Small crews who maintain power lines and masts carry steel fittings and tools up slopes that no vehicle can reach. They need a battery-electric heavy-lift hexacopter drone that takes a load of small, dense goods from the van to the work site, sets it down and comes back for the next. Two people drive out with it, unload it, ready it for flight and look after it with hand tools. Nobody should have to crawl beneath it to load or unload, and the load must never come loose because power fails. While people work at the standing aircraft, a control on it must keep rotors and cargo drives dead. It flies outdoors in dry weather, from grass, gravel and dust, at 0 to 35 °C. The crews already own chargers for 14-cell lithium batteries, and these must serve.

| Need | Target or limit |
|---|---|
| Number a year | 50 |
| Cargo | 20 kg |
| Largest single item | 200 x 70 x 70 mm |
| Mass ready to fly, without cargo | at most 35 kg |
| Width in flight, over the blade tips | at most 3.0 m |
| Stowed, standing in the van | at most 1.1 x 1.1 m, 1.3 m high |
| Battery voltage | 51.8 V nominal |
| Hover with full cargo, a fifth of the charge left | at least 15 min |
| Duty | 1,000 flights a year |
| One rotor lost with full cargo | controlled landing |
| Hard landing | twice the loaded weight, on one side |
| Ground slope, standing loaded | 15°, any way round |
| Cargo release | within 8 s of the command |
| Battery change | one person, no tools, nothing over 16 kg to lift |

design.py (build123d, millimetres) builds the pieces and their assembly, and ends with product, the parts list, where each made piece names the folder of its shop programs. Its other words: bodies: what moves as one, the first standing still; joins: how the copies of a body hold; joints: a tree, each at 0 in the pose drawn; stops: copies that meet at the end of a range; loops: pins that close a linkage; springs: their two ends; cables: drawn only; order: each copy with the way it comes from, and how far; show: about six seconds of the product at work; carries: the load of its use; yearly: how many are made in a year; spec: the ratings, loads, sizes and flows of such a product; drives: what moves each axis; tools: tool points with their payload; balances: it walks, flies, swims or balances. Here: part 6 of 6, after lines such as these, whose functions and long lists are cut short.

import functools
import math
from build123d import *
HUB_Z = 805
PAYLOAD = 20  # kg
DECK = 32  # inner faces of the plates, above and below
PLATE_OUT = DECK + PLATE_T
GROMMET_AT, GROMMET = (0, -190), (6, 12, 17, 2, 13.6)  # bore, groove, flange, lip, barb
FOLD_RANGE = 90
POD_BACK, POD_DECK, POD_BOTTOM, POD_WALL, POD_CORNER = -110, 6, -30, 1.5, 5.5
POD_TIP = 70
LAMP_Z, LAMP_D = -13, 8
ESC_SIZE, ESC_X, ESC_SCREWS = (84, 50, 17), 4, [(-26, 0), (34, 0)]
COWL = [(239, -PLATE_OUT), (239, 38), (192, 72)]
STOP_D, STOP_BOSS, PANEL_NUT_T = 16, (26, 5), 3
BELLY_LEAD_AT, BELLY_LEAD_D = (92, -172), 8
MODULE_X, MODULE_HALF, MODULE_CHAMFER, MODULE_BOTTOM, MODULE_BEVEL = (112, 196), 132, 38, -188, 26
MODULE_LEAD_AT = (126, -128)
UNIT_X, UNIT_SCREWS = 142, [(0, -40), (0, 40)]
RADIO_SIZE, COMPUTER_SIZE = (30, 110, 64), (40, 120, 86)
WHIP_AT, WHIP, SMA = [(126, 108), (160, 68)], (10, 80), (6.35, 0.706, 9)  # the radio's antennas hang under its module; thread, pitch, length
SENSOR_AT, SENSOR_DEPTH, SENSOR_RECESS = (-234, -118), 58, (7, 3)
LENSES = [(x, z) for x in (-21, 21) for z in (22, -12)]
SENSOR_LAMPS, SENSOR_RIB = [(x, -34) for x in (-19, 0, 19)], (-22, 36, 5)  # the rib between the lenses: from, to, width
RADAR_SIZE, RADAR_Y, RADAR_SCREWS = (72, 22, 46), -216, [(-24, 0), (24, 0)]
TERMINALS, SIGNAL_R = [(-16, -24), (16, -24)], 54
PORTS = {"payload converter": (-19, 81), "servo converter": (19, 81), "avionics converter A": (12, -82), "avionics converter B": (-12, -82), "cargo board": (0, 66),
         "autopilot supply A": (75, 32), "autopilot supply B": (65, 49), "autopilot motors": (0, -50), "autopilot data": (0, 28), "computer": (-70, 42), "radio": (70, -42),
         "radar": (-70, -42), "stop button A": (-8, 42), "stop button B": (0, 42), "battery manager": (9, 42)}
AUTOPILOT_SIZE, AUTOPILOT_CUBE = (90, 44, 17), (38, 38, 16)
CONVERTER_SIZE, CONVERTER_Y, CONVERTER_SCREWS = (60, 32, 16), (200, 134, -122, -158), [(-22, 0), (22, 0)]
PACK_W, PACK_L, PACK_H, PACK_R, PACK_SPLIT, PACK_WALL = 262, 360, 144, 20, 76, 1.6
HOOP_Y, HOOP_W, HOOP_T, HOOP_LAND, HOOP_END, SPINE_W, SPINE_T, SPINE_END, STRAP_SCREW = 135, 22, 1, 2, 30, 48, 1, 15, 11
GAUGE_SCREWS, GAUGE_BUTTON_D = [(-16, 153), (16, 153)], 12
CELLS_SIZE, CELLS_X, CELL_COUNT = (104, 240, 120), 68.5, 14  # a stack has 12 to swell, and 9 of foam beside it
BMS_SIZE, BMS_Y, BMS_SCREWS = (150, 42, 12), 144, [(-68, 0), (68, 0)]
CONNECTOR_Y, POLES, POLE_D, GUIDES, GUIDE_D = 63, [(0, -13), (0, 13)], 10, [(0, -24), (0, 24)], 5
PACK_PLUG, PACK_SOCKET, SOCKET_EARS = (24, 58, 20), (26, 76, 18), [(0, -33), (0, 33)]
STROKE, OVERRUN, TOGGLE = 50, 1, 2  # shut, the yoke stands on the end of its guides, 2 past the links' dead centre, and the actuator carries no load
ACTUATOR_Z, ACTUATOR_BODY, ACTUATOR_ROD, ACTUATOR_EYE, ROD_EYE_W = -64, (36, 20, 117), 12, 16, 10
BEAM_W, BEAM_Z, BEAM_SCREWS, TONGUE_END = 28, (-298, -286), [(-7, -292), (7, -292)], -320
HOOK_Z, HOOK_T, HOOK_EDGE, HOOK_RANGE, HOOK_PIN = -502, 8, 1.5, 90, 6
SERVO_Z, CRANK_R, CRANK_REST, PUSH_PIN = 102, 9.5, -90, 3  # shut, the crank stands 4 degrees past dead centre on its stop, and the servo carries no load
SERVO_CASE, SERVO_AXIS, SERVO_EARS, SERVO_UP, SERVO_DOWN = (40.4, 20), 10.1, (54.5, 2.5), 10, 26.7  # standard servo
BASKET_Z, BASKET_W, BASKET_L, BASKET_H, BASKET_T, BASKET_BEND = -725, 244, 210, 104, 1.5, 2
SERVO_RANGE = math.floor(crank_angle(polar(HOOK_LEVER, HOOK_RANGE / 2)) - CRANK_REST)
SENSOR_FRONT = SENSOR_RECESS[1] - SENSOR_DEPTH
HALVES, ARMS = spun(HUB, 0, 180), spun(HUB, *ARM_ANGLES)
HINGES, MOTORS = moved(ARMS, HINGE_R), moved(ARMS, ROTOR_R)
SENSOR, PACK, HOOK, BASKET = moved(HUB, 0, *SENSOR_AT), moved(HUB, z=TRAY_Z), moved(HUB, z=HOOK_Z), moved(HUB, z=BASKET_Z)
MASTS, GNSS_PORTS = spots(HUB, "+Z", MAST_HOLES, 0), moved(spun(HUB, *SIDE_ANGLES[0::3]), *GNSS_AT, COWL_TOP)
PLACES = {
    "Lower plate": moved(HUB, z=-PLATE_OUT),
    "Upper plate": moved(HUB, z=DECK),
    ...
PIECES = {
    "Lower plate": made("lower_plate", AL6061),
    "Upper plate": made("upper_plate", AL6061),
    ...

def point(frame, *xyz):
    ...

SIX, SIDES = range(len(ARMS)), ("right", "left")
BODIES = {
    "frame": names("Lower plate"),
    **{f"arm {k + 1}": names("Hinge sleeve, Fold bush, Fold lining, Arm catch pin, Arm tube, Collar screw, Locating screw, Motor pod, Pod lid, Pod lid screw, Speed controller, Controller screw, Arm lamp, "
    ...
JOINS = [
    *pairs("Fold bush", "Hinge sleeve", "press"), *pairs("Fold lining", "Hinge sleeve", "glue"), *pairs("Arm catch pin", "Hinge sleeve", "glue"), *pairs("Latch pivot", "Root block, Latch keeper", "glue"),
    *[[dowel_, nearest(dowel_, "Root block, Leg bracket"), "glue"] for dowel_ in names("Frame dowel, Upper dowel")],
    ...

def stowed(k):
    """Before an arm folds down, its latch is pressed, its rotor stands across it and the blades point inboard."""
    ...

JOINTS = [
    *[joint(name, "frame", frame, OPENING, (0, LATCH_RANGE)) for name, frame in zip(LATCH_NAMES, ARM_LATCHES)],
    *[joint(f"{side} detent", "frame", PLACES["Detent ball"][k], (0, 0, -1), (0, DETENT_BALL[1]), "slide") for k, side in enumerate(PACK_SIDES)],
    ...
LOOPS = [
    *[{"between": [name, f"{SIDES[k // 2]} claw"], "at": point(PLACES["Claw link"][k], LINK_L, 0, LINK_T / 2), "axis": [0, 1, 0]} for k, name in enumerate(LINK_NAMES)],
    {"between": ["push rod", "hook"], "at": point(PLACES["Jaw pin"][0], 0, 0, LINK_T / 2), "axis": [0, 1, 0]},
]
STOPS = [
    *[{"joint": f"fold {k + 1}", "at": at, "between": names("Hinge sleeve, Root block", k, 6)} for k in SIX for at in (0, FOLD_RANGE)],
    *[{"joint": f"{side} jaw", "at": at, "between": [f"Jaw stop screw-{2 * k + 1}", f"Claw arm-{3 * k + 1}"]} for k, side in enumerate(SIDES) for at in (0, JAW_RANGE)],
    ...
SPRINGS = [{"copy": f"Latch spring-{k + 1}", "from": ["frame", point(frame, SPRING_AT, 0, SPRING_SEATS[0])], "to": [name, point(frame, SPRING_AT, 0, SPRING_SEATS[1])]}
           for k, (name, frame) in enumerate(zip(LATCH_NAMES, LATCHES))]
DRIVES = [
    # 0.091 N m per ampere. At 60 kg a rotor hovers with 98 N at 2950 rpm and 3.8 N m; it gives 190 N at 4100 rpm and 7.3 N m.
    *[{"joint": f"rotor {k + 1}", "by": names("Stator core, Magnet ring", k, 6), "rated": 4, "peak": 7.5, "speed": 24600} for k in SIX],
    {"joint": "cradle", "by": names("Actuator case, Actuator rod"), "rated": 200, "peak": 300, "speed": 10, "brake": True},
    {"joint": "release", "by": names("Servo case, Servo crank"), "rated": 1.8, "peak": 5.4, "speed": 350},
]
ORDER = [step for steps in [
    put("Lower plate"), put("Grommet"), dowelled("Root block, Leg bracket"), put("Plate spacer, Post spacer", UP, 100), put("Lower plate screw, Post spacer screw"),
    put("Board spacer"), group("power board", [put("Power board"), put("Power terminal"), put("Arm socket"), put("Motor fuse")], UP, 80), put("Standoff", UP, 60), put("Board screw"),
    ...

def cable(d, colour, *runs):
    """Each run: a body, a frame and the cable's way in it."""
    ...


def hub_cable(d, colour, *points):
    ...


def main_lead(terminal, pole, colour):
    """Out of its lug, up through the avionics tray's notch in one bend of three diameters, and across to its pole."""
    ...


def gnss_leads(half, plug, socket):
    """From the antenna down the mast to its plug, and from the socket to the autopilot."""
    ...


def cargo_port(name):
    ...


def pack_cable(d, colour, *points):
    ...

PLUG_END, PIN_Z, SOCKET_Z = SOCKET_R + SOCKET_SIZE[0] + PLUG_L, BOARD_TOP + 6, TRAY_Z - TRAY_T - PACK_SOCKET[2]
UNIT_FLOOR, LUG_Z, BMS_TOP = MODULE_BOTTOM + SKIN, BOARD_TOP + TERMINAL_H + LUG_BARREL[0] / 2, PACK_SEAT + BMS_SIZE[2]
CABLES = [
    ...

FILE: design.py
    *[cable(2.5, "white", (f"arm {k + 1}", MOTORS[k], (ESC_X + ESC_SIZE[0] / 2, 0, POD_BOTTOM + 8), (POD_TIP - 12, 0, LAMP_Z))) for k in SIX],
    *[main_lead(*lead) for lead in zip(TERMINALS, POLES, ("red", "black"))],
    hub_cable(4, "grey", (0, CONNECTOR_Y - 27, SOCKET_Z), (0, CONNECTOR_Y - 25, 60), (4, 43, 16), (*PORTS["battery manager"], PIN_Z)),
    hub_cable(5, "black", (-20, CONVERTER_Y[0] - 16, -24), (-20, 156, -9), (-20, 112, -6), (*PORTS["payload converter"], PIN_Z)),
    hub_cable(5, "black", (20, CONVERTER_Y[1] - 16, -24), (20, 100, -15), (*PORTS["servo converter"], PIN_Z)),
    hub_cable(4, "black", (12, CONVERTER_Y[2] + 16, -24), (12, -96, -12), (*PORTS["avionics converter A"], PIN_Z)),
    hub_cable(4, "black", (-12, CONVERTER_Y[3] + 8, -16), (-12, -130, -6), (-12, -98, -6), (*PORTS["avionics converter B"], PIN_Z)),
    *[hub_cable(3, "red", (AUTOPILOT_SIZE[0] / 2, y, 26), (68, y + 6, 21), (PORTS[port][0] + 2, PORTS[port][1] - 8, 2), (*PORTS[port], PIN_Z))
      for port, y in (("autopilot supply A", 6), ("autopilot supply B", 14))],
    hub_cable(4, "grey", (0, -AUTOPILOT_SIZE[1] / 2, 26), (0, -44, 24), (0, -54, 6), (*PORTS["autopilot motors"], PIN_Z)),
    hub_cable(4, "grey", (-AUTOPILOT_SIZE[0] / 2, 12, 26), (-68, 14, 18), (-60, 18, 6), (-38, 22, -5), (-14, 27, -11), (*PORTS["autopilot data"], PIN_Z)),
    *[lead for frames in zip(HALVES, PLACES["GNSS plug"], GNSS_PORTS) for lead in gnss_leads(*frames)],
    hub_cable(4, "grey", (0, RADAR_Y + RADAR_SIZE[1] / 2, 0), (0, -140, 6), (-36, -84, 14), (-64, -54, 6), (*PORTS["radar"], PIN_Z)),
    *[cable(2.5, "black", ("frame", SENSOR[0], *[(x, SENSOR_FRONT + depth, z) for depth in depths], (x / 4, -10, 5 + (z - 5) / 5), (x / 12, 1, 5 + (z - 5) / 12), (0, 16, 8)))
      for (x, z), depths in [*((lens, [24]) for lens in LENSES), *((lamp, [12, 28]) for lamp in SENSOR_LAMPS)]],
    hub_cable(6, "black", (0, SENSOR_AT[0] + 16, SENSOR_AT[1] + 8), (0, -196, -88), (*GROMMET_AT, -PLATE_OUT - 12), (*GROMMET_AT, -DECK + 8), (-16, -174, 2), (-60, -140, 24), (-110, -70, 24), (-UNIT_X, -28, -20),
              (-UNIT_X, -26, UNIT_FLOOR + COMPUTER_SIZE[2])),
    hub_cable(5, "black", (-UNIT_X, 24, UNIT_FLOOR + COMPUTER_SIZE[2]), (-UNIT_X, 26, -DECK), (-120, 34, -8), (*PORTS["computer"], PIN_Z)),
    hub_cable(5, "black", (UNIT_X, -24, UNIT_FLOOR + RADIO_SIZE[2]), (UNIT_X, -26, -DECK), (120, -34, -8), (*PORTS["radio"], PIN_Z)),
    hub_cable(5, "blue", (UNIT_X, -42, UNIT_FLOOR + RADIO_SIZE[2]), (UNIT_X, -42, -DECK), (124, -50, 6), (70, -66, 18), (0, -72, 20), (-70, -66, 14), (-124, -50, 4), (-UNIT_X, -42, -DECK),
              (-UNIT_X, -42, UNIT_FLOOR + COMPUTER_SIZE[2])),
    *[hub_cable(2.5, "black", (x, y, MODULE_BOTTOM + SMA[2]), (x, y + 2, UNIT_FLOOR + 28), ((x + UNIT_X) / 2, y - 2, UNIT_FLOOR + 46), ((x + 3 * UNIT_X) / 4, RADIO_SIZE[1] / 2, UNIT_FLOOR + 50)) for x, y in WHIP_AT],
    *[hub_cable(3, "red", (x, COWL[0][0] + STOP_BOSS[1] - 26, 0), (x, 150, 8), (x - 10, 100, 8), (x - 8, 62, 0), (*PORTS[port], PIN_Z)) for port, x in (("stop button A", -2), ("stop button B", 2))],
    hub_cable(6, "black", (*PORTS["cargo board"], PIN_Z), (0, 84, -4), (0, 101, -20), (0, 104, -50), cargo_port("supply")),
    hub_cable(4, "black", cargo_port("actuator"), (-24, 78, -156), (-22, 54, -172), (0, ACTUATOR_BODY[1] / 2, -172)),
    hub_cable(4, "black", cargo_port("servo"), (24, 78, -160), (24, 48, -186), (18, 36, -252), (0, 32, BEAM_Z[0]), (0, 32, HOOK_Z + SERVO_Z + SERVO_CASE[0] - SERVO_AXIS)),
    *[hub_cable(4, "red", *[(side * x, y, z) for x, y, z in [(UNIT_X, -size[1] / 2, -140), (130, -100, -130), (MODULE_LEAD_AT[0], -MODULE_HALF, MODULE_LEAD_AT[1]), (120, -158, -140), (102, -164, -163),
                                                             (BELLY_LEAD_AT[0], -142, BELLY_LEAD_AT[1]), (BELLY_LEAD_AT[0], -116, BELLY_LEAD_AT[1]), (76, -92, -174), (54, -66, -175), (48, 40, -170), (42, 76, -160), (24, 87, -150)]], cargo_port(name))
      for side, size, name in ((1, RADIO_SIZE, "radio"), (-1, COMPUTER_SIZE, "computer"))],
    *[pack_cable(8, colour, (side * x, CELLS_SIZE[1] / 2, 70), (side * x, 140, 60), (side * x, BMS_Y, BMS_TOP)) for side in (-1, 1) for x, colour in ((30, "red"), (44, "black"))],
    *[pack_cable(3, "white", (side * 70, CELLS_SIZE[1] / 2, 68), (side * 64, 136, 60), (side * 56, BMS_Y, BMS_TOP)) for side in (-1, 1)],
    *[pack_cable(12, colour, (x, BMS_Y - 8, BMS_TOP), (x, (BMS_Y - 8 + CONNECTOR_Y + y) / 2, high), (x / 2, CONNECTOR_Y + y, PACK_PLUG[2]))
      for (_, y), colour, x, high in zip(POLES, ("red", "black"), (-7, 7), (66, 52))],
    pack_cable(3, "blue", (17, BMS_Y - 4, BMS_TOP), (14, BMS_Y - 6, 60), (4, 118, 78), (0, 92, 78), (0, 62, 70), (0, CONNECTOR_Y - 22, 48), (0, CONNECTOR_Y - 26, PACK_PLUG[2])),
    pack_cable(3, "grey", (0, HOOP_Y + 9, PACK_H + 14), (0, GAUGE_SCREWS[0][1], PACK_H + 2), (0, GAUGE_SCREWS[0][1], PACK_H - 20), (0, BMS_Y + 6, BMS_TOP)),
]


def running(turns, **others):
    return {**{f"rotor {k + 1}": 360 * turns for k in SIX}, **others}


STOWED = {name: value for k in SIX for name, value in stowed(k).items()}
SHOW = [
    {"move": STOWED, "seconds": 0.6},
    {"move": {f"fold {k + 1}": FOLD_RANGE for k in SIX}, "seconds": 0.9},
    {"move": {f"fold {k + 1}": 0 for k in SIX}, "seconds": 0.9},
    {"move": {name: 0 for name in STOWED if not name.startswith("rotor")}, "seconds": 0.5},
    {"move": running(3), "seconds": 1.3, "steady": True},
    {"move": running(5, cradle=STROKE), "seconds": 1.1, "steady": True},
    {"move": running(6, release=SERVO_RANGE), "seconds": 0.55, "steady": True},
    {"move": running(7, drop=HUB_Z + BASKET_Z), "seconds": 0.55, "steady": True},
]

product = {
    "name": "Heavy-lift cargo hexacopter",
    "yearly": 50,
    "pieces": PIECES,
    "bodies": BODIES,
    "joins": JOINS,
    "joints": JOINTS,
    "loops": LOOPS,
    "stops": STOPS,
    "springs": SPRINGS,
    "drives": DRIVES,
    "tools": [{"on": "Basket-1", "at": point(BASKET[0], 0, 0, BASKET_H / 2), "payload_kg": PAYLOAD}],
    "balances": True,
    "carries": [{"on": ["Basket-1"], "newtons": round(PAYLOAD * 9.81)}],
    "cables": CABLES,
    "order": ORDER,
    "show": SHOW,
    "spec": {"grams": 35000, "volts": 51.8},
}
